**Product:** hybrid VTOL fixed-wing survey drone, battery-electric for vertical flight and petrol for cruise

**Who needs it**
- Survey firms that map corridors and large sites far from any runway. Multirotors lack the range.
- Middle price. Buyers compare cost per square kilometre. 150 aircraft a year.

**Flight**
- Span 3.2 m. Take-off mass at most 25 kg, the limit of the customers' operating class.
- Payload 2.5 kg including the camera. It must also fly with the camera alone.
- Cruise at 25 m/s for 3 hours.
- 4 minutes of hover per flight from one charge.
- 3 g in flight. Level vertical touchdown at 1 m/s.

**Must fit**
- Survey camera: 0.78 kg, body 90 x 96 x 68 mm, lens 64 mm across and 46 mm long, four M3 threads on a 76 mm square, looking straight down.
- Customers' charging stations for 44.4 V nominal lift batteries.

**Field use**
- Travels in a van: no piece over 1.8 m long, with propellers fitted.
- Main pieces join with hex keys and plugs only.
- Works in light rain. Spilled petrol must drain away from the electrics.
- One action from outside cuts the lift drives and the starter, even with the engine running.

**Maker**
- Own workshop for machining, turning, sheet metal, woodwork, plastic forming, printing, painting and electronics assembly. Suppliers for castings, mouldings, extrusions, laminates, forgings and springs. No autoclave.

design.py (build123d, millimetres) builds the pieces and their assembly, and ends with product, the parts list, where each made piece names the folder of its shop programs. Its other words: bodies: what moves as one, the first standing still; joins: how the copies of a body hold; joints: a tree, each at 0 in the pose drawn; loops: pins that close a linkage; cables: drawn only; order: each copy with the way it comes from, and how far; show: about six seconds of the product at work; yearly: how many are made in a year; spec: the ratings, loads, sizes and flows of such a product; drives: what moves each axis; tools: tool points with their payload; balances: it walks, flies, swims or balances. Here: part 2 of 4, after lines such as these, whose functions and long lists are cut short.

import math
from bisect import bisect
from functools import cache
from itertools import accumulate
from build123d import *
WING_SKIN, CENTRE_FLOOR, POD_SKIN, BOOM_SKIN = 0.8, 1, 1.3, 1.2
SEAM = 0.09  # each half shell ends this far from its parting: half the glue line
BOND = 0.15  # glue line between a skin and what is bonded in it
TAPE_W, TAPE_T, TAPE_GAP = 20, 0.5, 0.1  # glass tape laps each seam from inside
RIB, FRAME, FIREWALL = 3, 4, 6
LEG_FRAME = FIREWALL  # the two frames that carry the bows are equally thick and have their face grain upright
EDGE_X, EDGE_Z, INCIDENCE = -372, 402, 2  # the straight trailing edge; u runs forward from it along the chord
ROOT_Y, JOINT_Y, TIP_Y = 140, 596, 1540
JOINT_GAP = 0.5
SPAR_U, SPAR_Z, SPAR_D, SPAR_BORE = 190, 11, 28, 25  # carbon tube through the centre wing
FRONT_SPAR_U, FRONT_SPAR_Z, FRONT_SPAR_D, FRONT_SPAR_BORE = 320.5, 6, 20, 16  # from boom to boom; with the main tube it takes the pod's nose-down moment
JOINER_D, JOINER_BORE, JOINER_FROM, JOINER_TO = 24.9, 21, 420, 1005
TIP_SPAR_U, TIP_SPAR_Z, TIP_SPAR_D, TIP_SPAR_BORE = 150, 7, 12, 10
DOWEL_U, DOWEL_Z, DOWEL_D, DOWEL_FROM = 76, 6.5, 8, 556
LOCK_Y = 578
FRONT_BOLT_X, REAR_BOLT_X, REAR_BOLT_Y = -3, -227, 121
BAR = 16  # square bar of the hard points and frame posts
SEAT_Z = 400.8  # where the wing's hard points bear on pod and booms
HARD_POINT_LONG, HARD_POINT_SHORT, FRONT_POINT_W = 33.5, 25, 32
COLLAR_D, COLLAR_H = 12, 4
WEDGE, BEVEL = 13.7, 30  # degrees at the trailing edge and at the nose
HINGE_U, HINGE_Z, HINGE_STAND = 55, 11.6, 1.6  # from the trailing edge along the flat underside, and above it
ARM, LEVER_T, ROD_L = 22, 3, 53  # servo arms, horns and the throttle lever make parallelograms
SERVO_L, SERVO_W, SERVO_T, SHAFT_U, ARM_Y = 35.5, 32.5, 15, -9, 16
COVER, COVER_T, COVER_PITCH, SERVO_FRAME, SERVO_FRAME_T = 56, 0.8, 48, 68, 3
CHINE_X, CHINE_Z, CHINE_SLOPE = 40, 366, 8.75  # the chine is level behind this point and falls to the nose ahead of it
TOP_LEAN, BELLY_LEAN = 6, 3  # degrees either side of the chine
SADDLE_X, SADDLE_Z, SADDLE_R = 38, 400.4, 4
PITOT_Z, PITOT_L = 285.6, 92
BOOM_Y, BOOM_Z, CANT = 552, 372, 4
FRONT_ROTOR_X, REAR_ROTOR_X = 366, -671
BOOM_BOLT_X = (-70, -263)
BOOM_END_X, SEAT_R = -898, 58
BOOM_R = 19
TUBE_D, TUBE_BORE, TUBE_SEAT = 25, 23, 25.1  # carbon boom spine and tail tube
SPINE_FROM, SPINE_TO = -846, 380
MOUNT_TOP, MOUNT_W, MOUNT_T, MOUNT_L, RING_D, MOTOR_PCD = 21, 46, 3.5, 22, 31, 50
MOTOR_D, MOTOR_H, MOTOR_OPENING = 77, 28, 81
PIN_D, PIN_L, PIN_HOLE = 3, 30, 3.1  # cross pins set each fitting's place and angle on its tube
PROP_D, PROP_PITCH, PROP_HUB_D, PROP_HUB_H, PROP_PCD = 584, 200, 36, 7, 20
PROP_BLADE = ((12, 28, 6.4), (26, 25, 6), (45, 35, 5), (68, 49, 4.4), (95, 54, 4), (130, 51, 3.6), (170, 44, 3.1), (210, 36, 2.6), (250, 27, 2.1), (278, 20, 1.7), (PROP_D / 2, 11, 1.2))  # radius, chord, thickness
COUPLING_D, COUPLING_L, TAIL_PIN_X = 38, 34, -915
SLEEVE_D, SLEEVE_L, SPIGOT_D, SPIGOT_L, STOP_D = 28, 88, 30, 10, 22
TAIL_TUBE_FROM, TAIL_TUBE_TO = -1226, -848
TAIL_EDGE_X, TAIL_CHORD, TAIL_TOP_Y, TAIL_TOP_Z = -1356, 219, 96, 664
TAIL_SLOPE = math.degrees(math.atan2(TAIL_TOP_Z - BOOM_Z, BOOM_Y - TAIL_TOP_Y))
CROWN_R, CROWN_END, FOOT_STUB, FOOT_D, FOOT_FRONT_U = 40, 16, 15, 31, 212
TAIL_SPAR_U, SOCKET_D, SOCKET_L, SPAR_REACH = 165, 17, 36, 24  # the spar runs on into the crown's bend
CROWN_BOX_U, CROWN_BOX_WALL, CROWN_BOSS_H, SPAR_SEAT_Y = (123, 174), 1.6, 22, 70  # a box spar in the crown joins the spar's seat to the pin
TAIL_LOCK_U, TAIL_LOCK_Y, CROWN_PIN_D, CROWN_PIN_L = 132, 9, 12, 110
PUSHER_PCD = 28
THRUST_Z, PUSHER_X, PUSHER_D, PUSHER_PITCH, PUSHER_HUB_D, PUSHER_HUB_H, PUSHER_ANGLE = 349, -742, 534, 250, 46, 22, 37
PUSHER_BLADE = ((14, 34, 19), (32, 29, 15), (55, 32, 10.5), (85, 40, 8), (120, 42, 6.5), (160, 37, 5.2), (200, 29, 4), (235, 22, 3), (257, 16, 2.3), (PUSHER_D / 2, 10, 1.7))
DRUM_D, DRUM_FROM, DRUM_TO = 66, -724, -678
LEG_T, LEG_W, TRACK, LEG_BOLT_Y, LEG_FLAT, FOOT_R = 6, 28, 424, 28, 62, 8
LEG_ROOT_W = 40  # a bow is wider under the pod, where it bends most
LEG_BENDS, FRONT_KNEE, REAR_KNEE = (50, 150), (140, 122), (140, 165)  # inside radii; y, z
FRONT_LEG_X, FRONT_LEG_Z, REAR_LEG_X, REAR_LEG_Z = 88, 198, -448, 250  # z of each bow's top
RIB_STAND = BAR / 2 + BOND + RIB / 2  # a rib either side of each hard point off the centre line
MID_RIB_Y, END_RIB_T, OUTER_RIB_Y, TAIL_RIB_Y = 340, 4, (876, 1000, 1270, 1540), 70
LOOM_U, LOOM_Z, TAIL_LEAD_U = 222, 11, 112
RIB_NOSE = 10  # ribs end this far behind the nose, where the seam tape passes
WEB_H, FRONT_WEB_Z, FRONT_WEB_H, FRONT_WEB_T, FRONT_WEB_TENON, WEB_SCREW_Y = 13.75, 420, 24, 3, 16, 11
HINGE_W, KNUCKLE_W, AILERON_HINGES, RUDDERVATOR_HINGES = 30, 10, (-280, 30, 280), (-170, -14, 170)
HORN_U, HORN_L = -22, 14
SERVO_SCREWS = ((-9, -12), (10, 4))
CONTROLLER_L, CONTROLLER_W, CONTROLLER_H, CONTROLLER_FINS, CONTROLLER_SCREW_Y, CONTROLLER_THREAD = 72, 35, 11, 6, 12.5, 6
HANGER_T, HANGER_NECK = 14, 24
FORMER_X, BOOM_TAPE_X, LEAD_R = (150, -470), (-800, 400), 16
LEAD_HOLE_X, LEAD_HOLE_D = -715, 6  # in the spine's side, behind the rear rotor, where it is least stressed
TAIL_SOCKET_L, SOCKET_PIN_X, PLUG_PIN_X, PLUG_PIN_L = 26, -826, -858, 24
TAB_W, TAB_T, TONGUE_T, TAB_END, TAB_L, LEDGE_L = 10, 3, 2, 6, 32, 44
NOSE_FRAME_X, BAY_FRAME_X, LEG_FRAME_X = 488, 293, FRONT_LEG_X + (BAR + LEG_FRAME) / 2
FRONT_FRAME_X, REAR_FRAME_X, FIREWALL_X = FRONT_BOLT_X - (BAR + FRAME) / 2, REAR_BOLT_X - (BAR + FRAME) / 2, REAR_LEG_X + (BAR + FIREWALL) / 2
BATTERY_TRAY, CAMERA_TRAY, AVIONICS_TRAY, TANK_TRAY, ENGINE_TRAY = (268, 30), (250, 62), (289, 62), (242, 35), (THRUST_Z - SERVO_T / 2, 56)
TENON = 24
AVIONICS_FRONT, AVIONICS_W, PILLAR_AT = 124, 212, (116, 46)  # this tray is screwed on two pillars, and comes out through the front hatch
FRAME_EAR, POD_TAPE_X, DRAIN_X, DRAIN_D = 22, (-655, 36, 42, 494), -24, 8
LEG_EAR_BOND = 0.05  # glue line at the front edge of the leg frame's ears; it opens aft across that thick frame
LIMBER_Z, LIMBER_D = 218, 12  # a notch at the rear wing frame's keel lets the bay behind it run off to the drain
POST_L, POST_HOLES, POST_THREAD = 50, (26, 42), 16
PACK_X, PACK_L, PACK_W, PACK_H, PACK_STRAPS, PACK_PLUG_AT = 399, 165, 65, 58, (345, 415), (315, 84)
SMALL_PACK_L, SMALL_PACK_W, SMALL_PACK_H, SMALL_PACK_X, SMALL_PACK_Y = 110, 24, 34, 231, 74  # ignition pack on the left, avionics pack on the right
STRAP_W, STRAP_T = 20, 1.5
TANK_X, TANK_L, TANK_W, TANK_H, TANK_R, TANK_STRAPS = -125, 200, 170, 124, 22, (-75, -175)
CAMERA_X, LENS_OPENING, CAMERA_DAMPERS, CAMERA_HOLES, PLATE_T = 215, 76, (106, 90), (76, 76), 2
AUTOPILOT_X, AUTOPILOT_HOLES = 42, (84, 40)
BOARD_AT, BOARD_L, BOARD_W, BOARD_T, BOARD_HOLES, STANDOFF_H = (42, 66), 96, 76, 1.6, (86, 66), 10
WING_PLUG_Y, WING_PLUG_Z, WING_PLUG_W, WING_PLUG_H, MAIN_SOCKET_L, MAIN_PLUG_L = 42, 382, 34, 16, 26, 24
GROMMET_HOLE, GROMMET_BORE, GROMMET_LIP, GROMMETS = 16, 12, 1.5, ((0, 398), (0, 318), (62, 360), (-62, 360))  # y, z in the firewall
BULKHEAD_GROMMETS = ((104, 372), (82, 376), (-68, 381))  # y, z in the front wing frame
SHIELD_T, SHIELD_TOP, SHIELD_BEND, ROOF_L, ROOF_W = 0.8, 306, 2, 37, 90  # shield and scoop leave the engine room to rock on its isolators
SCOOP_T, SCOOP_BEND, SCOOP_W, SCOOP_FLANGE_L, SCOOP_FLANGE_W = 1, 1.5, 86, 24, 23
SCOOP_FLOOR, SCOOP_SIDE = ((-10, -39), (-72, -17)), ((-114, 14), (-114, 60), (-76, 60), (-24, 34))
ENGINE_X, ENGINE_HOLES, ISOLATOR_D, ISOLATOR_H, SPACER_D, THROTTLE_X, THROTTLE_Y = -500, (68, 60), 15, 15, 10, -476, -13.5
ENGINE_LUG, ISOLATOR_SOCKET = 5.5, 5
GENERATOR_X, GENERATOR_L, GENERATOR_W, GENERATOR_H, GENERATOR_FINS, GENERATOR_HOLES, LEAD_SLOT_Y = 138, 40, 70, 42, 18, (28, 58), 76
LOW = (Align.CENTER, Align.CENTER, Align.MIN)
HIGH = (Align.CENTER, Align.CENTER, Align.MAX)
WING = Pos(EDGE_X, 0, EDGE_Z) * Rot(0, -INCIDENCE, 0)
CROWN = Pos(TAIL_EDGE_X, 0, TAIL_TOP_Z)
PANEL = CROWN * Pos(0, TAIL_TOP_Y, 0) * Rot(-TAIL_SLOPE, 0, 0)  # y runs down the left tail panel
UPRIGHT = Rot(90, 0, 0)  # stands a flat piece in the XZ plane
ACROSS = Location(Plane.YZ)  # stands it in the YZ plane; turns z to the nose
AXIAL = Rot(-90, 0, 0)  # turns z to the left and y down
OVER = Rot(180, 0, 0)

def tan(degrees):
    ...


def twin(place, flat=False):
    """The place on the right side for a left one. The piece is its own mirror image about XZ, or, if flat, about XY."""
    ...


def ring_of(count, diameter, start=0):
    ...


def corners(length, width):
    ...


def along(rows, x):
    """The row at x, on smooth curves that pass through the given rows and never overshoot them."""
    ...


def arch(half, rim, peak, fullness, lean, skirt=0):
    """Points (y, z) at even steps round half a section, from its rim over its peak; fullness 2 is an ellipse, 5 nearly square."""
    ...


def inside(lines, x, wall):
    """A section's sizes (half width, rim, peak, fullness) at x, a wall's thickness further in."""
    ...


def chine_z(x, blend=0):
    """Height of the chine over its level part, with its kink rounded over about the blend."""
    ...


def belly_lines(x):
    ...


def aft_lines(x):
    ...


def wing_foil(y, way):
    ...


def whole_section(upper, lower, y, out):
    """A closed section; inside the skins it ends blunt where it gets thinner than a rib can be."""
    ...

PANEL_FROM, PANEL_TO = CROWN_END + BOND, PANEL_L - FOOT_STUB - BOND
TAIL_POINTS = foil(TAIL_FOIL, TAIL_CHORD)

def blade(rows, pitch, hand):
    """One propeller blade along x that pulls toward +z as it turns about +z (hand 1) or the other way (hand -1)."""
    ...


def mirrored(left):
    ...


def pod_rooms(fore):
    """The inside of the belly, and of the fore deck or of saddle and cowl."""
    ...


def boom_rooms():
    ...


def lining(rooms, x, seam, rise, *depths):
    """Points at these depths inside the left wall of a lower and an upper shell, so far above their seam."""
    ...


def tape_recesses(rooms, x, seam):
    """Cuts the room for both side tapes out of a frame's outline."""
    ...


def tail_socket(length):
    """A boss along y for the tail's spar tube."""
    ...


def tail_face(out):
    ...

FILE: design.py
def crown_section(closed=False, seat=False):
    """A shell with a box spar; with seat, the front of the box is filled to take the tail's spar tube."""
    rear, front = CROWN_BOX_U
    hollow = (rear + CROWN_BOX_WALL, TAIL_SPAR_U - SOCKET_D / 2 if seat else front - CROWN_BOX_WALL)
    with BuildSketch(Plane.XZ) as section:
        add(tail_face(WING_SKIN))
        if not closed:
            for out, (start, end) in ((-0.3, (0, rear)), (-0.3, (front, TAIL_CHORD)), (-0.3 - CROWN_BOX_WALL, hollow)):
                with BuildSketch(mode=Mode.PRIVATE) as cell:
                    add(tail_face(out))
                    with Locations(((start + end) / 2, 0)):
                        Rectangle(end - start, 60, mode=Mode.INTERSECT)
                add(cell.sketch, mode=Mode.SUBTRACT)
    return section.sketch


@cache
def crown_half():
    """Half of the tail's flat top with its bend; the tail is split in the middle."""
    lead = CROWN_R * tan(TAIL_SLOPE / 2)
    panel, seat, front = CROWN.inverse() * PANEL, TAIL_SPAR_U - SOCKET_D / 2, CROWN_BOX_U[1]
    with BuildPart() as crown:
        extrude(crown_section(), amount=SPAR_SEAT_Y, dir=(0, 1, 0))
        with BuildSketch():  # a ramp under the spar's seat, so that it prints without support
            Polygon((seat, SPAR_SEAT_Y), (front, SPAR_SEAT_Y + seat - front), (front, SPAR_SEAT_Y), align=None)
        extrude(amount=CROWN_BOSS_H / 2, both=True)
        extrude(Pos(0, SPAR_SEAT_Y, 0) * crown_section(seat=True), amount=TAIL_TOP_Y - lead - SPAR_SEAT_Y, dir=(0, 1, 0))
        revolve(Pos(0, TAIL_TOP_Y - lead, 0) * crown_section(seat=True), Axis((0, TAIL_TOP_Y - lead, -CROWN_R), (-1, 0, 0)), TAIL_SLOPE)
        extrude(panel * Pos(0, lead, 0) * crown_section(seat=True), amount=CROWN_END - lead, dir=Plane(panel).y_dir)
        extrude(panel * Pos(0, CROWN_END - 2, 0) * crown_section(closed=True), amount=2, dir=Plane(panel).y_dir)
        with Locations((TAIL_LOCK_U, 0, 0)):
            Box(2 * (TAIL_LOCK_U - CROWN_BOX_U[0]), CROWN_PIN_L / 2 + 4, CROWN_BOSS_H, align=(Align.CENTER, Align.MIN, Align.CENTER))
            Cylinder(CROWN_PIN_D / 2 + BOND, CROWN_PIN_L / 2 + 1, rotation=(-90, 0, 0), align=LOW, mode=Mode.SUBTRACT)
        with Locations(panel * Pos(0, CROWN_END - 2, 0)):
            tail_socket(SOCKET_L + 2)
        with Locations(panel * Pos(TAIL_SPAR_U, CROWN_END - SPAR_REACH, 0) * Rot(-90, 0, 0)):
            Cylinder(TIP_SPAR_D / 2 + BOND, SOCKET_L + SPAR_REACH + 1, align=LOW, mode=Mode.SUBTRACT)
    return crown.part


def make_left_crown():
    """It takes the screw that locks the tail's halves together."""
    with BuildPart() as crown:
        add(crown_half())
        with Locations((TAIL_LOCK_U, TAIL_LOCK_Y, 11.6)):
            Cylinder(4.5, 5, align=LOW, mode=Mode.SUBTRACT)
            Cylinder(2.25, 11, align=HIGH, mode=Mode.SUBTRACT)
    return crown.part


def make_right_crown():
    return mirrored(crown_half())


@cache
def make_left_foot():
    """The bullet round the tail tube, with the stub that carries the tail panel; the origin is on the tube's axis at the trailing edge."""
    radius = FOOT_D / 2
    with BuildPart() as foot:
        with BuildSketch():
            with BuildLine():
                tail = Spline((-4, 2), (6, 8), (30, 13.4), (64, radius), tangents=((0.5, 1), (1, 0)))
                Polyline(tail @ 1, (FOOT_FRONT_U - 3, radius), (FOOT_FRONT_U, radius - 1.5), (FOOT_FRONT_U, 0), (-4, 0), tail @ 0)
            make_face()
        revolve(axis=Axis.X)
        extrude(Pos(0, -4, 0) * crown_section(closed=True), amount=FOOT_STUB - 4, dir=(0, -1, 0))
        with Locations((0, -FOOT_STUB, 0)):
            Box(600, 10, 60, align=(Align.CENTER, Align.MAX, Align.CENTER), mode=Mode.SUBTRACT)
            tail_socket(-SOCKET_L)
        with Locations(Pos(TAIL_TUBE_FROM - TAIL_EDGE_X, 0, 0) * ACROSS):
            Cylinder(TUBE_D / 2 + 0.15, 200, align=LOW, mode=Mode.SUBTRACT)
            Cylinder(TUBE_BORE / 2, 70, align=HIGH, mode=Mode.SUBTRACT)
            with Locations((0, 0, -70)):
                Cone(5, TUBE_BORE / 2, 38, align=HIGH, mode=Mode.SUBTRACT)
        with Locations(Pos(TAIL_SPAR_U, -FOOT_STUB, 0) * Rot(90, 0, 0)):
            Cylinder(TIP_SPAR_D / 2 + BOND, SOCKET_L + 1, align=LOW, mode=Mode.SUBTRACT)
        with Locations(Pos(TAIL_LEAD_U, 0, 0) * Rot(90, 0, 0)):
            Cylinder(4, 30, align=LOW, mode=Mode.SUBTRACT)  # servo lead
    return foot.part


def make_right_foot():
    return mirrored(make_left_foot())


# ================================================================ legs and propellers
def bow_line(top, knee):
    """Corners (y, z) of a bow's centre line, from its middle to the left foot."""
    return (0, top - LEG_T / 2), (LEG_FLAT, top - LEG_T / 2), knee, (TRACK / 2, FOOT_R)


def bow_taper(top, knee):
    """The straight between a bow's two left bends: the plane of its middle, with y down the leg from its start, and its length."""
    points = [Vector(0, y, z) for y, z in bow_line(top, knee)]
    runs = [b - a for a, b in zip(points, points[1:])]
    start, end = ((radius + LEG_T / 2) * tan(a.get_angle(b) / 2) for a, b, radius in zip(runs, runs[1:], LEG_BENDS))
    return Plane(points[1] + runs[1].normalized() * start, (1, 0, 0), Vector(1, 0, 0).cross(runs[1])), runs[1].length - start - end


def bow(top, knee):
    points = bow_line(top, knee)
    leg, length = bow_taper(top, knee)
    with BuildPart() as part:
        with BuildLine(Plane.YZ) as path:
            FilletPolyline(*((-y, z) for y, z in points[:0:-1]), *points[1:], radius=[r + LEG_T / 2 for r in (*LEG_BENDS[::-1], *LEG_BENDS)])
        with BuildSketch(Plane(path.wire() @ 0, (1, 0, 0), path.wire() % 0)):
            Rectangle(LEG_ROOT_W, LEG_T)
        sweep(path=path.wire())
        with BuildSketch(leg, Plane(twin(leg.location, flat=True))):
            Polygon((LEG_ROOT_W / 2, 0), (LEG_ROOT_W, 0), (LEG_ROOT_W, TRACK), (LEG_W / 2, TRACK), (LEG_W / 2, length), align=None)
            mirror(about=Plane.YZ)
        extrude(amount=80, both=True, mode=Mode.SUBTRACT)
        with Locations((0, LEG_BOLT_Y, top), (0, -LEG_BOLT_Y, top)):
            Hole(3.3, 2 * LEG_T)
    return part.part


def foot_place(x, knee):
    """At the left end of a bow, with z up the leg."""
    return Location(Plane((x, TRACK / 2, FOOT_R), (1, 0, 0), (0, knee[0] - TRACK / 2, knee[1] - FOOT_R)))


def make_front_bow():
    return bow(FRONT_LEG_Z, FRONT_KNEE)


def make_rear_bow():
    return bow(REAR_LEG_Z, REAR_KNEE)


def propeller(rows, pitch, hand, hub_d, hub_h, bore, holes, hole_d):
    with BuildPart() as prop:
        Cylinder(hub_d / 2, hub_h, align=LOW)
        with Locations((0, 0, hub_h / 2)):
            with PolarLocations(0, 2):
                add(blade(rows, pitch, hand))
        with Locations((0, 0, hub_h)):
            Cylinder(hub_d / 2 - 3, 5, align=LOW, mode=Mode.SUBTRACT)
        Cylinder(bore / 2, 3 * hub_h, mode=Mode.SUBTRACT)
        with Locations(*holes):
            Cylinder(hole_d / 2, 3 * hub_h, mode=Mode.SUBTRACT)
    return prop.part


def make_ccw_propeller():
    return propeller(PROP_BLADE, PROP_PITCH, 1, PROP_HUB_D, PROP_HUB_H, 8.1, ring_of(4, PROP_PCD, 45), 3.2)


def make_cw_propeller():
    return propeller(PROP_BLADE, PROP_PITCH, -1, PROP_HUB_D, PROP_HUB_H, 8.1, ring_of(4, PROP_PCD, 45), 3.2)


def make_pusher():
    return propeller(PUSHER_BLADE, PUSHER_PITCH, 1, PUSHER_HUB_D, PUSHER_HUB_H, 10.1, ring_of(4, PUSHER_PCD, 45), 5.2)


# ================================================================ ribs and webs, drawn in (u, z)
def rib_outline(upper, lower):
    return Plane.XZ.to_local_coords(Face(whole_section(upper, lower, 0, -BOND)))


def rib(upper, lower, bores, windows, thickness=RIB, web_tilt=None, slots=(), nose=False):
    """bores: (u, z, diameter); windows: u of each lightening hole. With web_tilt it ends at the web ahead of a control surface. Only a rib that closes a panel has its nose."""
    with BuildPart() as part:
        with BuildSketch():
            add(rib_outline(upper, lower))
            for u, z, diameter in bores:
                with Locations((u, z)):
                    Circle(diameter / 2, mode=Mode.SUBTRACT)
            for u in windows:
                high, low = (along([(0, 0), *side[::-1]], u)[0] for side in (upper, lower))
                with Locations((u, (high - low) / 2)):
                    Circle(round(high + low - 11) / 2, mode=Mode.SUBTRACT)
            if web_tilt:
                with Locations(Rot(0, 0, -web_tilt)):
                    Rectangle(2 * (HINGE_U + HINGE_STAND + RIB + BOND / 2), 60, mode=Mode.SUBTRACT)
            for slot in slots:
                with Locations(slot):
                    Rectangle(FRONT_WEB_T + 0.2, FRONT_WEB_TENON + 0.2, mode=Mode.SUBTRACT)
            if not nose:
                with Locations((upper[0][0], 0)):
                    Rectangle(2 * RIB_NOSE, 60, mode=Mode.SUBTRACT)
        extrude(amount=thickness / 2, both=True)
    return part.part


def wing_rib(y, bores, windows, thickness=RIB, **more):
    return rib(wing_foil(y + thickness / 2, 1), wing_foil(y + thickness / 2, -1), bores, windows, thickness, **more)


SPAR_HOLE, JOINER_HOLE = (SPAR_U, SPAR_Z, SPAR_D + 0.2), (SPAR_U, SPAR_Z, JOINER_D + 0.2)
TIP_SPAR_HOLE, DOWEL_HOLE = (TIP_SPAR_U, TIP_SPAR_Z, TIP_SPAR_D + 0.2), (DOWEL_U, DOWEL_Z, DOWEL_D + 0.2)
LOOM_HOLE, SOCKET_HOLE = (LOOM_U, LOOM_Z, 22), (LOOM_U, LOOM_Z, 16.2)
END_RIB_Y, JOINT_RIB_Y = JOINT_Y - END_RIB_T / 2, JOINT_Y + JOINT_GAP + END_RIB_T / 2
FRONT_SPAR_HOLE = (FRONT_SPAR_U, FRONT_SPAR_Z, FRONT_SPAR_D + 0.2)
FRONT_WEBS = [Pos(FRONT_BOLT_X + way * (BAR + FRONT_WEB_T) / 2, 0, FRONT_WEB_Z) for way in (1, -1)]


def make_root_rib():
    tenons = [(WING.inverse() * web).position for web in FRONT_WEBS]
    return wing_rib(0, (SPAR_HOLE, FRONT_SPAR_HOLE, LOOM_HOLE), (80, 108), slots=[Pos(tenon.X, tenon.Z) * Rot(0, 0, -INCIDENCE) for tenon in tenons])


def make_mid_rib():
    return wing_rib(MID_RIB_Y, (SPAR_HOLE, FRONT_SPAR_HOLE, LOOM_HOLE), (80, 110, 146, 272))


def make_inner_boom_rib():
    return wing_rib(BOOM_Y - RIB_STAND, (SPAR_HOLE, FRONT_SPAR_HOLE, LOOM_HOLE), (78, 148))


def make_outer_boom_rib():
    return wing_rib(BOOM_Y + RIB_STAND, (SPAR_HOLE, FRONT_SPAR_HOLE, LOOM_HOLE, DOWEL_HOLE), (148,))


def make_end_rib():
    return wing_rib(END_RIB_Y, (SPAR_HOLE, SOCKET_HOLE, DOWEL_HOLE), (), END_RIB_T, nose=True)


def make_joint_rib():
    return wing_rib(JOINT_RIB_Y, (JOINER_HOLE, SOCKET_HOLE, DOWEL_HOLE), (), END_RIB_T, nose=True)


def make_aileron_rib():
    return wing_rib(OUTER_RIB_Y[0], (JOINER_HOLE, TIP_SPAR_HOLE, DOWEL_HOLE), (112, 236, 272))


def make_joiner_rib():
    return wing_rib(OUTER_RIB_Y[1], (JOINER_HOLE, TIP_SPAR_HOLE), (86, 116, 228), web_tilt=INCIDENCE)


def make_outer_rib():
    return wing_rib(OUTER_RIB_Y[2], (TIP_SPAR_HOLE,), (86, 116, 182, 212), web_tilt=INCIDENCE)


def make_tip_rib():
    return wing_rib(OUTER_RIB_Y[3], (TIP_SPAR_HOLE,), (86, 118, 178), nose=True)


def make_tail_end_rib():
    return rib(TAIL_POINTS, TAIL_POINTS, ((TAIL_SPAR_U, 0, SOCKET_D + 0.3),), (84, TAIL_LEAD_U, 138), nose=True)


def make_tail_rib():
    return rib(TAIL_POINTS, TAIL_POINTS, ((TAIL_SPAR_U, 0, TIP_SPAR_D + 0.2),), (84, TAIL_LEAD_U, 138, 190), web_tilt=WEDGE / 2)


def strip(length, width, thickness):
    with BuildPart() as part:
        with BuildSketch():
            Rectangle(length, width)
        extrude(amount=thickness / 2, both=True)
    return part.part


def make_aileron_web():
    return strip(OUTER_RIB_Y[3] - OUTER_RIB_Y[0] - RIB - BOND, WEB_H, RIB)


def make_tail_web():
    return strip(round(PANEL_TO - PANEL_FROM - 2 * RIB - BOND, 1), WEB_H, RIB)


def make_front_web():
    """Nearly the whole pod hangs on the front wing bolt. Two of these are screwed to its hard point, and pass through both root ribs on each side."""
    with BuildPart() as web:
        with BuildSketch():
            Rectangle(2 * (REAR_BOLT_Y - RIB_STAND) - RIB - BOND, FRONT_WEB_H)
            Rectangle(2 * (REAR_BOLT_Y + RIB_STAND) + RIB, FRONT_WEB_TENON)
            with Locations(*((way * x, 0) for x in (42, 66, 90) for way in (1, -1))):
                Circle(6, mode=Mode.SUBTRACT)
            with Locations((WEB_SCREW_Y, 0), (-WEB_SCREW_Y, 0)):
                Circle(2.1, mode=Mode.SUBTRACT)
        extrude(amount=FRONT_WEB_T / 2, both=True)
    return web.part


def make_boom_former():
    with BuildPart() as former:
        with BuildSketch():
            with BuildLine():
                radius = BOOM_R - BOOM_SKIN - 0.1
                Spline(*arch(radius, 0, radius, 2, BELLY_LEAN))
                mirror(about=Plane.XZ)
            make_face()
            tape_recesses(boom_rooms(), FORMER_X[0], 0)
            Circle(TUBE_SEAT / 2 + 0.05, mode=Mode.SUBTRACT)
            for way, width in ((-1, 10), (1, 4)):  # notches for a controller's leads and the tail servo's
                with Locations((0, way * (LEAD_R + 1))):
                    Rectangle(width, 5.2, mode=Mode.SUBTRACT)
        extrude(amount=FIREWALL / 2, both=True)
    return former.part


# ================================================================ pod frames, drawn in (y, z over the chine), and trays
def frame_outline(x, thickness, top=None, ear_bond=BOND):
    """Fits the belly and the shell above the chine, at the narrower of its two faces. Without a top it ends in ears that locate the fore deck. A recess on each side takes the seam tape."""
    x += math.copysign(thickness / 2, x)
    rooms = pod_rooms(x > CHINE_X)
    with BuildSketch() as outline:
        with BuildLine():
            below = Spline(*arch(*inside(belly_lines, x, POD_SKIN + BOND), BELLY_LEAN))
            if top:
                half, _, peak, fullness = inside(aft_lines, x, POD_SKIN + 2.2 * BOND)
                above = Spline(*arch(half, 1, peak, fullness, TOP_LEAN))
                Line(below @ 0, above @ 0)
                Line(below @ 1, above @ 1)
            else:
                Line(below @ 0, below @ 1)
        make_face()
        if top:
            with Locations((0, top - CHINE_Z)):
                Rectangle(400, 100, align=(Align.CENTER, Align.MIN), mode=Mode.SUBTRACT)
        else:
            ear = [(p.Y, p.Z) for rise in (-TAPE_W / 4, TAPE_W / 2, (TAPE_W / 2 + FRAME_EAR) / 2, FRAME_EAR) for p in lining(rooms, x, chine_z(x), rise, ear_bond)]
            Polygon(*ear, *((-y, z) for y, z in reversed(ear)), align=None)
        if top == UNDER_SADDLE:
            fillet(outline.vertices().group_by(Axis.Y)[-1], SADDLE_R)
        tape_recesses(rooms, x, chine_z(x))
    return outline.sketch


def frame(x, trays, windows, posts=(), bores=(), thickness=FRAME, top=None, ear_bond=BOND):
    """windows: (y, z, width, height, radius); posts: (y, z of its tapped end, 1 if it runs up from there); bores: (y, z, diameter)."""
    with BuildPart() as part:
        with BuildSketch():
            add(frame_outline(x, thickness, top, ear_bond))
            with Locations(*((way * y, z - FRAME / 2 - CHINE_Z) for z, y in trays for way in (1, -1))):
                Rectangle(TENON + 0.2, FRAME + 0.3, mode=Mode.SUBTRACT)
            for y, z, width, height, radius in windows:
                with Locations((y, z - CHINE_Z)):
                    RectangleRounded(width, height, radius, mode=Mode.SUBTRACT)
            for y, z, diameter in (*bores, *((y, z + way * s, 4.5) for y, z, way in posts for s in POST_HOLES)):
                with Locations((y, z - CHINE_Z)):
                    Circle(diameter / 2, mode=Mode.SUBTRACT)
        extrude(amount=thickness / 2, both=True)
    return part.part


UNDER_SADDLE = SADDLE_Z - POD_SKIN - BOND
ENGINE_BOLTS = [(y, THRUST_Z + z) for y, z in corners(*ENGINE_HOLES)]


def make_nose_frame():
    return frame(NOSE_FRAME_X, [BATTERY_TRAY], [])


def make_bay_frame():
    return frame(BAY_FRAME_X, [BATTERY_TRAY, CAMERA_TRAY], [(0, 326, 196, 96, 12), (0, 229, 80, 20, 9)])


def make_leg_frame():
    """The avionics tray lies on its sill."""
    posts = [(way * LEG_BOLT_Y, FRONT_LEG_Z, 1) for way in (1, -1)]
    return frame(LEG_FRAME_X, [CAMERA_TRAY], [(0, AVIONICS_TRAY[0] - FRAME + 60, AVIONICS_W + 20, 120, 8)], posts, thickness=LEG_FRAME, ear_bond=LEG_EAR_BOND)


def make_front_wing_frame():
    """A closed bulkhead between the fuel bay and the electrics."""
    windows = [(WING_PLUG_Y, WING_PLUG_Z, WING_PLUG_W + 0.2, WING_PLUG_H + 0.2, 2)]
    return frame(FRONT_FRAME_X, [AVIONICS_TRAY, TANK_TRAY], windows, [(0, SEAT_Z, -1)], [(y, z, GROMMET_HOLE) for y, z in BULKHEAD_GROMMETS], top=UNDER_SADDLE)


def make_rear_wing_frame():
    posts = [(way * REAR_BOLT_Y, SEAT_Z, -1) for way in (1, -1)]
    return frame(REAR_FRAME_X, [TANK_TRAY, ENGINE_TRAY], [(0, 291, 170, 70, 30), (0, 368, 196, 32, 14)], posts, [(0, LIMBER_Z, LIMBER_D)], top=UNDER_SADDLE)


def make_firewall():
    posts = [(way * LEG_BOLT_Y, REAR_LEG_Z, 1) for way in (1, -1)]
    bores = [*((y, z, 5.5) for y, z in ENGINE_BOLTS), *((y, z, GROMMET_HOLE) for y, z in GROMMETS)]
    return frame(FIREWALL_X, [ENGINE_TRAY], [(THROTTLE_Y - 3, THRUST_Z + 15, 14, 28, 4)], posts, bores, FIREWALL, top=450)


def tray(front, rear, halves, tenon_y, slots=(), bores=(), rear_t=FRAME):
    """Lies between two frames, with two tenons in each. slots: (x, y, length, width); bores: (x, y, diameter)."""
    front, rear = front - FRAME / 2, rear + rear_t / 2
    with BuildPart() as part:
        with BuildSketch():
            Polygon((front, halves[0]), (rear, halves[1]), (rear, -halves[1]), (front, -halves[0]), align=None)
            with Locations(*(((front + FRAME + rear - rear_t) / 2, way * tenon_y) for way in (1, -1))):
                Rectangle(front - rear + FRAME + rear_t, TENON)
            for x, y, length, width in slots:
                with Locations((x, y)):
                    RectangleRounded(length, width, min(length, width) * 0.3, mode=Mode.SUBTRACT)
            for x, y, diameter in bores:
                with Locations((x, y)):
                    Circle(diameter / 2, mode=Mode.SUBTRACT)
        extrude(amount=FRAME / 2, both=True)
    return part.part


def strap_slots(x, y, width):
    return [(x, y + way * (width / 2 + 1), STRAP_W + 3, 4) for way in (1, -1)]


CAMERA_FEET = [(CAMERA_X + x, y) for x, y in corners(*CAMERA_DAMPERS)]
AUTOPILOT_FEET = [(AUTOPILOT_X + x, y) for x, y in corners(*AUTOPILOT_HOLES)]
BOARD_FEET = [(BOARD_AT[0] + x, BOARD_AT[1] + y) for x, y in corners(*BOARD_HOLES)]
PILLAR_FEET = [(PILLAR_AT[0], way * PILLAR_AT[1]) for way in (1, -1)]
GENERATOR_FEET = [(GENERATOR_X + x, y) for x, y in corners(*GENERATOR_HOLES)]
THROTTLE = Pos(THROTTLE_X, THROTTLE_Y, THRUST_Z) * OVER
THROTTLE_SERVO = THROTTLE * Pos(ROD_L - SHAFT_U, -ARM_Y, -SERVO_T / 2)
THROTTLE_SERVO_FEET = [tuple((THROTTLE_SERVO * Pos(x, y)).position)[:2] for x, y in SERVO_SCREWS]


def make_battery_tray():
    slots = [*(slot for x in PACK_STRAPS for slot in strap_slots(x, 0, 2 * PACK_W + 1)), (PACK_X, 0, 130, 36)]
    return tray(NOSE_FRAME_X, BAY_FRAME_X, (62, 106), BATTERY_TRAY[1], slots)


def make_camera_tray():
    bores = [(CAMERA_X, 0, LENS_OPENING), *((x, y, 3.4) for x, y in CAMERA_FEET + PILLAR_FEET + GENERATOR_FEET)]
    slots = [*(slot for way in (1, -1) for slot in strap_slots(SMALL_PACK_X, way * SMALL_PACK_Y, SMALL_PACK_W)), (GENERATOR_X + 4, LEAD_SLOT_Y, 32, 14)]
    return tray(BAY_FRAME_X, LEG_FRAME_X, (98, 104), CAMERA_TRAY[1], slots, bores, LEG_FRAME)


def make_avionics_tray():
    """Its two tenons sit dry in the bulkhead."""
    rear = FRONT_FRAME_X + FRAME / 2
    with BuildPart() as part:
        with BuildSketch():
            with Locations(((AVIONICS_FRONT + rear) / 2, 0)):
                RectangleRounded(AVIONICS_FRONT - rear, AVIONICS_W, 4)
            with Locations(*((rear, way * AVIONICS_TRAY[1]) for way in (1, -1))):
                Rectangle(2 * FRAME, TENON)
            with Locations(BOARD_AT):
                RectangleRounded(60, 44, 13, mode=Mode.SUBTRACT)
            with Locations(*AUTOPILOT_FEET, *BOARD_FEET, *PILLAR_FEET):
                Circle(1.7, mode=Mode.SUBTRACT)
        extrude(amount=FRAME / 2, both=True)
    return part.part


def make_tank_tray():
    return tray(FRONT_FRAME_X, REAR_FRAME_X, (TANK_W / 2,) * 2, TANK_TRAY[1], [(TANK_X, 0, 160, 44)])


def make_engine_tray():
    bores = [*((x, y, 2.9) for x, y in THROTTLE_SERVO_FEET), (-275, 0, 44)]
    return tray(REAR_FRAME_X, FIREWALL_X, (118, 84), ENGINE_TRAY[1], [(-286, -64, 70, 40), (-372, 52, 64, 36)], bores, FIREWALL)


# ================================================================ aluminium fittings, but for collars, couplings and nose tip
def hard_point(length):
    with BuildPart() as part:
        Box(BAR, BAR, length, align=LOW)
        Hole(3.3)
    return part.part


def make_long_hard_point():
    return hard_point(HARD_POINT_LONG)


def make_short_hard_point():
    return hard_point(HARD_POINT_SHORT)


def make_front_hard_point():
    with BuildPart() as part:
        Box(BAR, FRONT_POINT_W, HARD_POINT_LONG, align=LOW)
        Hole(3.3)
        with Locations(*(Pos(0, way * WEB_SCREW_Y, FRONT_WEB_Z - SEAT_Z) * ACROSS for way in (1, -1))):
            Hole(2)
    return part.part


def make_frame_post():
    """Screwed to a frame, it takes a wing bolt or a leg bolt in its end."""
    with BuildPart() as post:
        Box(BAR, BAR, POST_L, align=HIGH)
        Hole(3, POST_THREAD)
        Hole(2.5, POST_THREAD + 3)
        with Locations(*(Pos(0, 0, -s) * ACROSS for s in POST_HOLES)):
            Hole(2)
    return post.part


def bush(outside, bore, length, edge):
    with BuildPart() as part:
        Cylinder(outside / 2, length, align=LOW)
        chamfer(part.edges().filter_by(GeomType.CIRCLE), edge)
        if bore:
            Hole(bore / 2)
    return part.part


def make_bolt_collar():
    return bush(COLLAR_D, 6.4, COLLAR_H, 0.3)


SPACER_L = FIREWALL_X - FIREWALL / 2 - ISOLATOR_H - ENGINE_X


def make_engine_spacer():
    return bush(SPACER_D, 5.5, SPACER_L, 0.3)


JOINER_PLUG_D, JOINER_PLUG_L = JOINER_BORE - 0.1, 16


def make_joiner_plug():
    """Bonded in the joiner, it gives the lock screw its thread; that screw holds it in line while the glue sets."""
    with BuildPart() as plug:
        add(bush(JOINER_PLUG_D, 0, JOINER_PLUG_L, 0.5))
        with Locations(Pos(0, 0, JOINER_PLUG_L / 2) * ACROSS):
            Hole(2)
    return plug.part


def make_crown_pin():
    with BuildPart() as pin:
        add(bush(CROWN_PIN_D, 0, CROWN_PIN_L, 0.8))
        with Locations(Pos(0, 0, CROWN_PIN_L / 2 + TAIL_LOCK_Y) * UPRIGHT):
            Hole(2)
    return pin.part


STOP_AT = TAIL_TUBE_TO - BOOM_END_X, SPINE_FROM - BOOM_END_X

def make_tail_coupling():
    """Pinned and bonded to the boom's spine; the tail tube slides in to the stop and is held by a cross screw. z = 0 at the boom's end."""
    seat, collar = TUBE_SEAT / 2, COUPLING_D / 2
    with BuildPart() as coupling:
        with BuildSketch(Plane.XZ):
            Polygon((seat + 0.8, -COUPLING_L), (collar - 2, -COUPLING_L), (collar, 2 - COUPLING_L), (collar, -1), (collar - 1, 0), (SPIGOT_D / 2, 0), (SPIGOT_D / 2, SPIGOT_L),
                    (SLEEVE_D / 2, SPIGOT_L + 0.7), (SLEEVE_D / 2, SLEEVE_L - 0.4), (SLEEVE_D / 2 - 0.4, SLEEVE_L), (seat + 0.5, SLEEVE_L), (seat, SLEEVE_L - 0.5),
                    (seat, STOP_AT[1]), (STOP_D / 2, STOP_AT[1]), (STOP_D / 2, STOP_AT[0]), (seat, STOP_AT[0]), (seat, 0.8 - COUPLING_L), align=None)
        revolve(axis=Axis.Z)
        with Locations(Pos(0, collar, TAIL_PIN_X - BOOM_END_X) * AXIAL):
            CounterSinkHole(2.25, 5, collar, 90)
            Hole(2)
        with Locations(Pos(0, 0, SOCKET_PIN_X - BOOM_END_X) * ACROSS):
            Hole(PIN_HOLE / 2)
    return coupling.part


NOSE_TIP_D, NOSE_TIP_L, NOSE_SPIGOT_D, NOSE_SPIGOT_L, FERRULE_D, PITOT_D = 21, 13, 15, 8, 8, 4


def make_nose_tip():
    with BuildPart() as tip:
        with BuildSketch(Plane.XZ):
            Polygon((PITOT_D / 2 + 0.05, -NOSE_SPIGOT_L), (NOSE_SPIGOT_D / 2 - 0.5, -NOSE_SPIGOT_L), (NOSE_SPIGOT_D / 2, 0.5 - NOSE_SPIGOT_L), (NOSE_SPIGOT_D / 2, 0), (NOSE_TIP_D / 2, 0), (NOSE_TIP_D / 2, 0.5),
                    (FERRULE_D / 2, 4), (FERRULE_D / 2, NOSE_TIP_L - 1), (FERRULE_D / 2 - 1, NOSE_TIP_L), (PITOT_D / 2 + 0.05, NOSE_TIP_L), align=None)
        revolve(axis=Axis.Z)
    return tip.part


HANGER_TOP = SEAT_Z - BOOM_Z


def make_boom_hanger():
    """Pinned and bonded on the spine, it takes a boom bolt."""
    with BuildPart() as hanger:
        with BuildSketch():
            with BuildLine():
                ring = CenterArc((0, 0), RING_D / 2, 173, 194)
                Polyline(ring @ 1, (HANGER_NECK / 2, HANGER_TOP), (-HANGER_NECK / 2, HANGER_TOP), ring @ 0)
            make_face()
            Circle(TUBE_SEAT / 2, mode=Mode.SUBTRACT)
        extrude(amount=HANGER_T / 2, both=True)
        chamfer([edge for edge in hanger.edges().filter_by(GeomType.CIRCLE) if edge.radius < RING_D / 2 - 1], 0.4)
        with Locations(Pos(0, HANGER_TOP, 0) * AXIAL):
            Hole(3, HANGER_TOP)
        with Locations(ACROSS):
            Hole(PIN_HOLE / 2)
    return hanger.part


def make_motor_mount():
    """The motor stands on it and its controller hangs under it. The slant of its pin's hole gives the rotor its cant; on the right boom it is turned round."""
    with BuildPart() as mount:
        with BuildSketch(Plane.XY.offset(MOUNT_TOP)):
            RectangleRounded(MOUNT_W, MOUNT_W, 5)
            with PolarLocations(MOTOR_PCD / 2, 4, 45):
                Circle(2.25, mode=Mode.SUBTRACT)
        extrude(amount=-MOUNT_T)
        with BuildSketch(Plane.XY.offset(-RING_D / 2)):
            RectangleRounded(MOUNT_L, RING_D, 1)
        extrude(amount=RING_D / 2 + MOUNT_TOP - MOUNT_T)
        with Locations(Pos(MOUNT_L / 2, 0, 0) * ACROSS):
            CounterSinkHole(TUBE_SEAT / 2, TUBE_SEAT / 2 + 0.4, MOUNT_L, 90)
        with Locations(Rot(CANT, 0, 0) * AXIAL):
            Hole(PIN_HOLE / 2)
        with Locations(*(Pos(0, way * CONTROLLER_SCREW_Y, -RING_D / 2) * OVER for way in (1, -1))):
            Hole(1.5, CONTROLLER_THREAD)
            Hole(1.25, CONTROLLER_THREAD + 2)
    return mount.part


def plate(length, width, thickness, radius, bores):
    with BuildPart() as part:
        with BuildSketch():
            RectangleRounded(length, width, radius)
            for x, y, diameter in bores:
                with Locations((x, y)):
                    Circle(diameter / 2, mode=Mode.SUBTRACT)
        extrude(amount=thickness / 2, both=True)
    return part.part


PROP_PLATE_D = 29


def make_camera_plate():
    return plate(CAMERA_DAMPERS[0] + 14, CAMERA_DAMPERS[1] + 14, PLATE_T, 7, [(0, 0, 70), *((x, y, 3.4) for x, y in corners(*CAMERA_DAMPERS) + corners(*CAMERA_HOLES))])


def make_hatch_tab():
    return plate(TAB_L, TAB_W, TAB_T, 3, [(TAB_L / 2 - TAB_END, 0, 3)])


def make_hatch_ledge():
    return plate(LEDGE_L, TAB_W, TAB_T, 3, [(LEDGE_L / 2 - TAB_END, 0, 3)])


def make_hatch_tongue():
    return plate(TAB_L, TAB_W, TONGUE_T, 3, [])


SHIELD_X = REAR_LEG_X - (BAR + SHIELD_T) / 2
SHIELD_HOLES = [(way * LEG_BOLT_Y, REAR_LEG_Z + s) for way in (1, -1) for s in POST_HOLES]


def bend_section(radius, thickness, leg):
    """A quarter bend about the origin, from -x round to +y, and a flat leg that runs on from there toward +x."""
    with BuildSketch(mode=Mode.PRIVATE) as section:
        Circle(radius + thickness)
        Circle(radius, mode=Mode.SUBTRACT)
        Rectangle(radius + thickness, radius + thickness, align=(Align.MAX, Align.MIN), mode=Mode.INTERSECT)
        with Locations((0, radius)):
            Rectangle(leg, thickness, align=Align.MIN)
    return section.sketch


SHIELD_EDGE = SHIELD_TOP - SHIELD_BEND - SHIELD_T - CHINE_Z


@cache
def shield_outline():
    with BuildSketch() as outline:
        with BuildLine():
            edge = Spline(*arch(*inside(belly_lines, SHIELD_X, POD_SKIN + 2), BELLY_LEAN))
            Line(edge @ 0, edge @ 1)
        make_face()
        with Locations((0, SHIELD_EDGE)):
            Rectangle(400, 100, align=(Align.CENTER, Align.MIN), mode=Mode.SUBTRACT)
        fillet(outline.vertices().group_by(Axis.Y)[-1], 3)
        with Locations(*((y, z - CHINE_Z) for y, z in SHIELD_HOLES)):
            Circle(2.25, mode=Mode.SUBTRACT)
    return outline.sketch


def make_heat_shield():
    """Bright sheet on the rear leg posts. It keeps the cylinder's heat off the firewall; its flange is the cooling duct's roof, under carburettor and fuel hose."""
    with BuildPart() as shield:
        extrude(shield_outline(), amount=SHIELD_T / 2, both=True)
        with BuildSketch(Plane((0, SHIELD_EDGE, -SHIELD_T / 2 - SHIELD_BEND), (0, 0, -1), (1, 0, 0))):
            add(bend_section(SHIELD_BEND, SHIELD_T, ROOF_L - SHIELD_BEND))
        extrude(amount=ROOF_W / 2, both=True)
    return shield.part


SCOOP_OUT = SCOOP_BEND + SCOOP_T
SCOOP_RUN = Vector(SCOOP_FLOOR[1]) - Vector(SCOOP_FLOOR[0])
SCOOP_UP = Vector(SCOOP_RUN.Y, -SCOOP_RUN.X).normalized()


@cache
def scoop_side():
    """The flat part of a side, in (x, z), between the floor's bend and the flange's."""
    foot = [tuple(Vector(point) + SCOOP_UP * SCOOP_OUT)[:2] for point in SCOOP_FLOOR]
    with BuildSketch() as side:
        Polygon(*[*foot, *SCOOP_SIDE, (SCOOP_SIDE[-1][0], -SCOOP_OUT), (SCOOP_FLANGE_L / 2, -SCOOP_OUT), (SCOOP_FLANGE_L / 2, -SCOOP_FLANGE_W)][::-1], align=None)
        fillet([corner for corner in side.vertices() if corner.Y > 0 or corner.X == SCOOP_SIDE[-1][0]], 4)
    return side.sketch


def make_air_scoop():
    """On the rear leg bolts. It takes air from under the pod, and its sides lead it through the cylinder's fins."""
    half, (x, z) = SCOOP_W / 2 - SCOOP_OUT, SCOOP_FLOOR[0]
    run, up = (Vector(way.X, 0, way.Y) for way in (SCOOP_RUN, SCOOP_UP))
    with BuildPart() as scoop:
        with BuildSketch(Plane.XZ.offset(SCOOP_W / 2 - SCOOP_T)):
            add(scoop_side())
        extrude(amount=SCOOP_T)
        with BuildSketch(Plane(Vector(x, -half, z) + up * SCOOP_OUT, (0, 1, 0), run)):
            add(bend_section(SCOOP_BEND, SCOOP_T, half))
        extrude(amount=run.length)
        with BuildSketch(Plane((0, -half, -SCOOP_OUT), (0, 1, 0), (1, 0, 0))):
            add(bend_section(SCOOP_BEND, SCOOP_T, SCOOP_FLANGE_W - SCOOP_OUT))
        extrude(amount=SCOOP_FLANGE_L / 2, both=True)
        with Locations((0, -LEG_BOLT_Y, 0)):
            Hole(3.3, 2 * SCOOP_T)
        mirror(about=Plane.XZ)
    return scoop.part


def make_propeller_plate():
    with BuildPart() as part:
        with BuildSketch():
            Circle(PROP_PLATE_D / 2)
            with PolarLocations(PROP_PCD / 2, 4, 45):
                Circle(1.6, mode=Mode.SUBTRACT)
        extrude(amount=PLATE_T / 2, both=True)
    return part.part


def make_servo_frame():
    with BuildPart() as part:
        with BuildSketch():
            RectangleRounded(SERVO_FRAME, SERVO_FRAME, 8)
            RectangleRounded(COVER_PITCH - 2, COVER_PITCH - 2, 8, mode=Mode.SUBTRACT)
            with GridLocations(COVER_PITCH, COVER_PITCH, 2, 2):
                Circle(1.25, mode=Mode.SUBTRACT)
        extrude(amount=SERVO_FRAME_T / 2, both=True)
    return part.part


def make_servo_cover():
    with BuildPart() as part:
        with BuildSketch():
            RectangleRounded(COVER, COVER, 4)
            with Locations(*corners(COVER_PITCH, COVER_PITCH), *SERVO_SCREWS):
                Circle(1.45, mode=Mode.SUBTRACT)
            with Locations((SHAFT_U, ARM_Y)):
                SlotOverall(25, 4.5, mode=Mode.SUBTRACT)
        extrude(amount=COVER_T / 2, both=True)
    return part.part


def make_horn():
    """Its tang is bonded through the underside of a control surface. The hinge line is the origin, y points down."""
    aft, fore = HORN_U - HORN_L / 2, HORN_U + HORN_L / 2
    skin = HINGE_Z + SEAM + WING_SKIN + 0.1
    with BuildPart() as horn:
        with BuildSketch():
            with BuildLine():
                eye = CenterArc((0, ARM), 4.5, -62, 165)
                tang = [(x, HINGE_Z - (HINGE_U + x) * tan(WEDGE) + 0.05) for x in (aft, fore)]
                Polyline(eye @ 1, (aft - 5, skin + 3), (aft - 5, skin), (aft, skin), *tang, (fore, skin), (fore + 5, skin), eye @ 0)
            make_face()
            with Locations((0, ARM)):
                Circle(1.5, mode=Mode.SUBTRACT)
        extrude(amount=LEVER_T / 2, both=True)
    return horn.part


CATCH_L, CATCH_W, CATCH_H, CATCH_LAP = 36, 14, 9, 14


def make_hatch_catch():
    """The white block that holds down the wing hatch's front edge; x = 0 at that edge."""
    with BuildPart() as catch:
        with BuildSketch(Plane.XZ):
            Polygon((-CATCH_LAP, 0.6), (0, 0.3), (0, 0), (CATCH_L - CATCH_LAP, 0), (CATCH_L - CATCH_LAP, 3), (10, CATCH_H), (-6, CATCH_H), (-CATCH_LAP, 4), align=None)
        extrude(amount=CATCH_W / 2, both=True)
        fillet(catch.edges().filter_by(Axis.Y).group_by(Axis.Z)[-1], 6)
    return catch.part


def make_power_board():
    with BuildPart() as board:
        with BuildSketch():
            RectangleRounded(BOARD_L, BOARD_W, 3)
            with GridLocations(*BOARD_HOLES, 2, 2):
                Circle(1.6, mode=Mode.SUBTRACT)
        extrude(amount=BOARD_T)
    return board.part


# ================================================================ bought: carbon tubes, cut to length and drilled by their supplier
def tube(outside, bore, length, holes=(), side_holes=()):
    """Along z from 0, with a lead-in at each edge. holes: (z, diameter, depth) drilled from +y; side_holes likewise from +x."""
    with BuildPart() as part:
        Cylinder(outside / 2, length, align=LOW)
        Hole(bore / 2)
        chamfer(part.edges().filter_by(GeomType.CIRCLE), round((outside - bore) / 6, 1))
        for turn, rows in ((0, holes), (-90, side_holes)):
            for z, diameter, depth in rows:
                with Locations(Rot(0, 0, turn) * Pos(0, outside / 2, z) * AXIAL):
                    Hole(diameter / 2, depth)
    return part.part


def make_spar_tube():
    return tube(SPAR_D, SPAR_BORE, 2 * JOINT_Y, [(JOINT_Y + way * LOCK_Y, 4.2, 5) for way in (1, -1)])


FRONT_SPAR_L = round(2 * (BOOM_Y + RIB_STAND) + RIB)


def make_front_spar():
    return tube(FRONT_SPAR_D, FRONT_SPAR_BORE, FRONT_SPAR_L)


def make_joiner():
    return tube(JOINER_D, JOINER_BORE, JOINER_TO - JOINER_FROM, [(JOINER_TO - LOCK_Y, 4.2, 5)])


def make_tip_spar():
    return tube(TIP_SPAR_D, TIP_SPAR_BORE, OUTER_RIB_Y[3] - OUTER_RIB_Y[0] + RIB)


def make_wing_dowel():
    return bush(DOWEL_D, 0, OUTER_RIB_Y[0] + RIB - DOWEL_FROM, 1)


def make_tail_spar():
    return tube(TIP_SPAR_D, TIP_SPAR_BORE, round(PANEL_TO - PANEL_FROM + SPAR_REACH - 1))


SPINE_PINS = (FRONT_ROTOR_X, REAR_ROTOR_X, *BOOM_BOLT_X, SOCKET_PIN_X)


def make_boom_spine():
    """All its holes lie in its sides, on the neutral axis of the rotors' and the tail's loads."""
    return tube(TUBE_D, TUBE_BORE, SPINE_TO - SPINE_FROM, side_holes=[(LEAD_HOLE_X - SPINE_FROM, LEAD_HOLE_D, 5), *((x - SPINE_FROM, PIN_HOLE, 30) for x in SPINE_PINS)])


def make_tail_tube():
    return tube(TUBE_D, TUBE_BORE, TAIL_TUBE_TO - TAIL_TUBE_FROM, [(TAIL_PIN_X - TAIL_TUBE_FROM, 4.2, 30)], [(PLUG_PIN_X - TAIL_TUBE_FROM, PIN_HOLE, 30)])


def make_pitot():
    with BuildPart() as pitot:
        Cylinder(PITOT_D / 2, PITOT_L + 24, align=LOW)
        fillet(pitot.edges().sort_by(Axis.Z)[-1], 1.2)
        Hole(0.6)
    return pitot.part


# ================================================================ bought: drives
def make_lift_stator():
    """Base and bearing tube of the outrunner."""
    with BuildPart() as stator:
        Cylinder(33, 4, align=LOW)
        Cylinder(12, 19, align=LOW)
        with PolarLocations(MOTOR_PCD / 2, 4, 45):
            Cylinder(4.5, 7, align=LOW)
            Hole(2)
        with PolarLocations(22, 4):
            Hole(6)
        Hole(8)
        Cylinder(9.5, 9, align=LOW, mode=Mode.SUBTRACT)
        with Locations((0, 0, 13)):
            Cylinder(9.5, 6, align=LOW, mode=Mode.SUBTRACT)
    return stator.part


def make_lift_winding():
    with BuildPart() as winding:
        with BuildSketch(Plane.XY.offset(8)):
            Circle(20)
            with PolarLocations(26, 18):
                Rectangle(14, 5.6)
            Circle(12, mode=Mode.SUBTRACT)
        extrude(amount=10)
    return winding.part


def make_lift_bearing():  # 698
    return bush(19, 8.04, 6, 0.3)


def make_lift_bell():
    """Magnet bell with its shaft and retaining collar."""
    with BuildPart() as bell:
        with BuildSketch(Plane.XZ):
            Polygon((0, 0.5), (6, 0.5), (6, 2.9), (4, 2.9), (4, 19.1), (6, 19.1), (6, 19.6), (33.6, 19.6), (33.6, 5.5), (MOTOR_D / 2, 5.5), (MOTOR_D / 2, 20.5), (35, 23), (17, 25),
                    (16, MOTOR_H), (4, MOTOR_H), (4, MOTOR_H + 5), (0, MOTOR_H + 5), align=None)
        revolve(axis=Axis.Z)
        with Locations((0, 0, MOTOR_H)):
            with PolarLocations(26, 8):
                Hole(5.5, 10)
            with PolarLocations(PROP_PCD / 2, 4, 45):
                Hole(1.5, 8)
    return bell.part


def finned_unit(length, width, height, fins):
    """A case that hangs from z = 0, with fins along x under it."""
    with BuildPart() as unit:
        Box(length, width, height + fins, align=HIGH)
        fillet(unit.edges().filter_by(Axis.Z), 2)
        with Locations((0, 0, -height)):
            with GridLocations(0, 5, 1, width // 5 - 1):
                Box(length, 3.4, fins, align=HIGH, mode=Mode.SUBTRACT)
    return unit.part


def make_controller():
    with BuildPart() as controller:
        add(finned_unit(CONTROLLER_L, CONTROLLER_W, CONTROLLER_H, CONTROLLER_FINS))
        with Locations(*(Pos(0, way * CONTROLLER_SCREW_Y, -CONTROLLER_H - CONTROLLER_FINS) * OVER for way in (1, -1))):
            CounterBoreHole(1.7, 3.5, CONTROLLER_FINS)
    return controller.part


CYLINDER_X, SILENCER_X, CRANK_D = -42, -98, 15  # from the engine's mounting face


def make_engine():  # a single that hangs under the crankcase; the cowl hides it
    with BuildPart() as engine:
        with BuildSketch():
            Polygon((0, 0), (0, 31), (-72, 31), (-92, 19), (-174, 17), (-174, 12), (-183, 12), (-183, 28), (-203, 28), (-203, 0), align=None)  # it ends in the generator's stator
        revolve(axis=Axis.X)
        with BuildSketch(Plane.YZ):
            for way in (1, -1):
                SlotCenterToCenter(math.hypot(*ENGINE_HOLES), 14, way * math.degrees(math.atan2(*ENGINE_HOLES[::-1])))
            with GridLocations(*ENGINE_HOLES, 2, 2):
                Circle(2.75, mode=Mode.SUBTRACT)
        extrude(amount=-ENGINE_LUG)
        with Locations((CYLINDER_X, 0, 0)):
            Cylinder(21, 112, align=HIGH)
            Cylinder(9, 140, align=HIGH)  # spark plug cap
        with BuildSketch(*(Plane((CYLINDER_X, 0, -z)) for z in range(48, 111, 7))):
            RectangleRounded(62, 66, 10)
        extrude(amount=-2)
        with BuildSketch(Plane.XZ):  # the silencer hangs in the open air behind the cylinder, away from fuel and firewall
            with Locations((SILENCER_X, -95)):
                RectangleRounded(36, 50, 12)
        extrude(amount=28, both=True)
        with Locations(((CYLINDER_X + SILENCER_X) / 2, 0, -86)):
            Box(28, 26, 18)
        with Locations((SILENCER_X, 16, -100), (SILENCER_X, -16, -100)):
            Cylinder(7, 40, align=HIGH)
            Cylinder(6, 40, align=HIGH, mode=Mode.SUBTRACT)
        with Locations(ACROSS):
            Hole(7, 8)
            with Locations((0, 20), (0, -20)):
                Hole(2, 10)
        with Locations(Pos(-30, 0, 0) * ACROSS):
            Cylinder(CRANK_D / 2 + 0.03, 200, align=HIGH, mode=Mode.SUBTRACT)
        with Locations(Pos(-22, 0, 0) * ACROSS):
            Cylinder(26, 14.2, align=HIGH, mode=Mode.SUBTRACT)
    return engine.part


HUB_Z = DRUM_FROM - PUSHER_X - PUSHER_HUB_H / 2


def make_crankshaft():
    """Crank, generator bell and propeller hub; z runs forward from the propeller's seat."""
    drum, web = DRUM_TO - DRUM_FROM + HUB_Z, ENGINE_X - 36.1 - DRUM_FROM + HUB_Z
    with BuildPart() as crank:
        with BuildSketch(Plane.XZ):
            Polygon((0, -PUSHER_HUB_H - 3), (5, -PUSHER_HUB_H - 3), (5, 0), (21, 0), (21, HUB_Z), (DRUM_D / 2 - 3, HUB_Z), (DRUM_D / 2, HUB_Z + 3), (DRUM_D / 2, drum - 15), (DRUM_D / 2 - 1, drum - 14), (DRUM_D / 2 - 1, drum - 11),
                    (DRUM_D / 2, drum - 10), (DRUM_D / 2, drum), (28.6, drum), (28.6, HUB_Z + 14), (CRANK_D / 2, HUB_Z + 14), (CRANK_D / 2, web), (25, web), (25, web + 14), (0, web + 14), align=None)
        revolve(axis=Axis.Z)
        with PolarLocations(PUSHER_PCD / 2, 4, 45):
            Cylinder(2.5, 12, align=LOW, mode=Mode.SUBTRACT)
    return crank.part


def make_pusher_washer():
    with BuildPart() as washer:
        add(bush(PUSHER_HUB_D - 4, 10.2, 4, 0.5))
        with PolarLocations(PUSHER_PCD / 2, 4, 45):
            Hole(2.65)
    return washer.part


def make_carburettor():
    """x = 0 at the throttle shaft."""
    flange = ENGINE_X - THROTTLE_X
    with BuildPart() as body:
        with BuildSketch(Plane.YZ.offset(flange)):
            SlotCenterToCenter(40, 10, 90)
            with Locations((0, 20), (0, -20)):
                Circle(2.15, mode=Mode.SUBTRACT)
        extrude(amount=4)
        with Locations((flange, 0, 0)):
            Box(36, 23, 28, align=(Align.MIN, Align.CENTER, Align.CENTER))
        with Locations(ACROSS):
            Cylinder(10, 20, align=LOW)
            Hole(7)
        with Locations(UPRIGHT):
            Hole(2.03)
    return body.part


def make_throttle():  # butterfly, shaft and lever
    with BuildPart() as throttle:
        with BuildSketch():
            SlotCenterPoint((ARM / 2, 0), (ARM, 0), 8)
            with Locations((ARM, 0)):
                Circle(1.5, mode=Mode.SUBTRACT)
        extrude(amount=LEVER_T / 2, both=True)
        Cylinder(2, 27, align=HIGH)
        with Locations((0, 0, -25.1)):
            Cylinder(3.5, 2, align=HIGH)
        with Locations(Pos(0, 0, THROTTLE_Y) * Rot(0, 0, 45) * UPRIGHT):
            Cylinder(6.8, 0.8)
    return throttle.part


def make_servo_case():  # it lies flat; y runs along its shaft
    with BuildPart() as case:
        with Locations((SHAFT_U - 9, ARM_Y - 3.5, 0)):
            Box(SERVO_L, SERVO_W, SERVO_T, align=(Align.MIN, Align.MAX, Align.CENTER))
        fillet(case.edges().filter_by(Axis.Y), 1.5)
        with Locations(*SERVO_SCREWS):
            Hole(1.25)
        with Locations(Pos(SHAFT_U, ARM_Y - 3.5, 0) * AXIAL):
            Hole(3.03, 8)
            with Locations((0, 0, -6)):
                Cylinder(5, 3.1, align=HIGH, mode=Mode.SUBTRACT)
    return case.part


def make_servo_arm():  # with the output shaft and its gear
    with BuildPart() as arm:
        with BuildSketch():
            SlotCenterPoint((ARM / 2, 0), (ARM, 0), 8)
            Circle(5)
            with Locations((ARM, 0)):
                Circle(1.5, mode=Mode.SUBTRACT)
        extrude(amount=LEVER_T / 2, both=True)
        Cylinder(3, 10, align=HIGH)
        with Locations((0, 0, -9.55)):
            Cylinder(4.8, 3, align=HIGH)
    return arm.part


EYE_T, EYE_STAND = 4, 0.15


def make_push_rod():
    with BuildPart() as rod:
        with Locations((ROD_L / 2, 0), (-ROD_L / 2, 0)):
            Cylinder(4, EYE_T)
        Cylinder(1.5, ROD_L, rotation=(0, 90, 0))
        with Locations((ROD_L / 2 - 9, 0), (9 - ROD_L / 2, 0)):
            Box(14, 5, EYE_T - 0.4)
        with Locations((ROD_L / 2, 0), (-ROD_L / 2, 0)):
            Hole(2.025)
    return rod.part


def make_throttle_rod():
    """Its ball links let the engine rock on its rubber mounts."""
    ends = ((ROD_L / 2, 0), (-ROD_L / 2, 0))
    with BuildPart() as rod:
        with Locations(*ends):
            Sphere(3.4)
        Box(2 * ROD_L, 10, EYE_T, mode=Mode.INTERSECT)
        with Locations(*ends):
            Cylinder(4.2, EYE_T - 1.6)
        Cylinder(1.1, ROD_L, rotation=(0, 90, 0))
        with Locations((ROD_L / 2 - 10, 0), (10 - ROD_L / 2, 0)):
            Box(13, 4, EYE_T - 1.6)
        with Locations(*ends):
            Hole(2.025)
    return rod.part


def make_link_pin():
    with BuildPart() as pin:
        Cylinder(1.5, LEVER_T, align=HIGH)
        Cylinder(2, EYE_T + 2 * EYE_STAND, align=LOW)
        with Locations((0, 0, EYE_T + 2 * EYE_STAND)):
            Cylinder(3.25, 2.5, align=LOW)
        with BuildSketch(pin.faces().sort_by(Axis.Z)[-1]):
            RegularPolygon(1, 6, major_radius=False)
        extrude(amount=-1.8, mode=Mode.SUBTRACT)
    return pin.part


KNUCKLE_R, LEAF_T = 1.5, 0.8


def hinge_plate(place, length):
    """A leaf that hangs from a place, with holes through which the glue keys it."""
    with Locations(place):
        Box(LEAF_T, HINGE_W, length, align=HIGH)
    with Locations(*(place * Pos(0, k * HINGE_W / 3, 3.5 - length) * ACROSS for k in (-1, 0, 1))):
        Cylinder(1.5, 2 * LEAF_T, mode=Mode.SUBTRACT)


def make_hinge_leaf():  # the fixed half, with the pin
    with BuildPart() as leaf:
        hinge_plate(Pos(KNUCKLE_R - LEAF_T / 2, 0, 0), 10)
        with Locations(UPRIGHT):
            Cylinder(KNUCKLE_R, HINGE_W)
            Cylinder(KNUCKLE_R + 0.3, KNUCKLE_W, mode=Mode.SUBTRACT)
            Cylinder(0.6, HINGE_W)
    return leaf.part
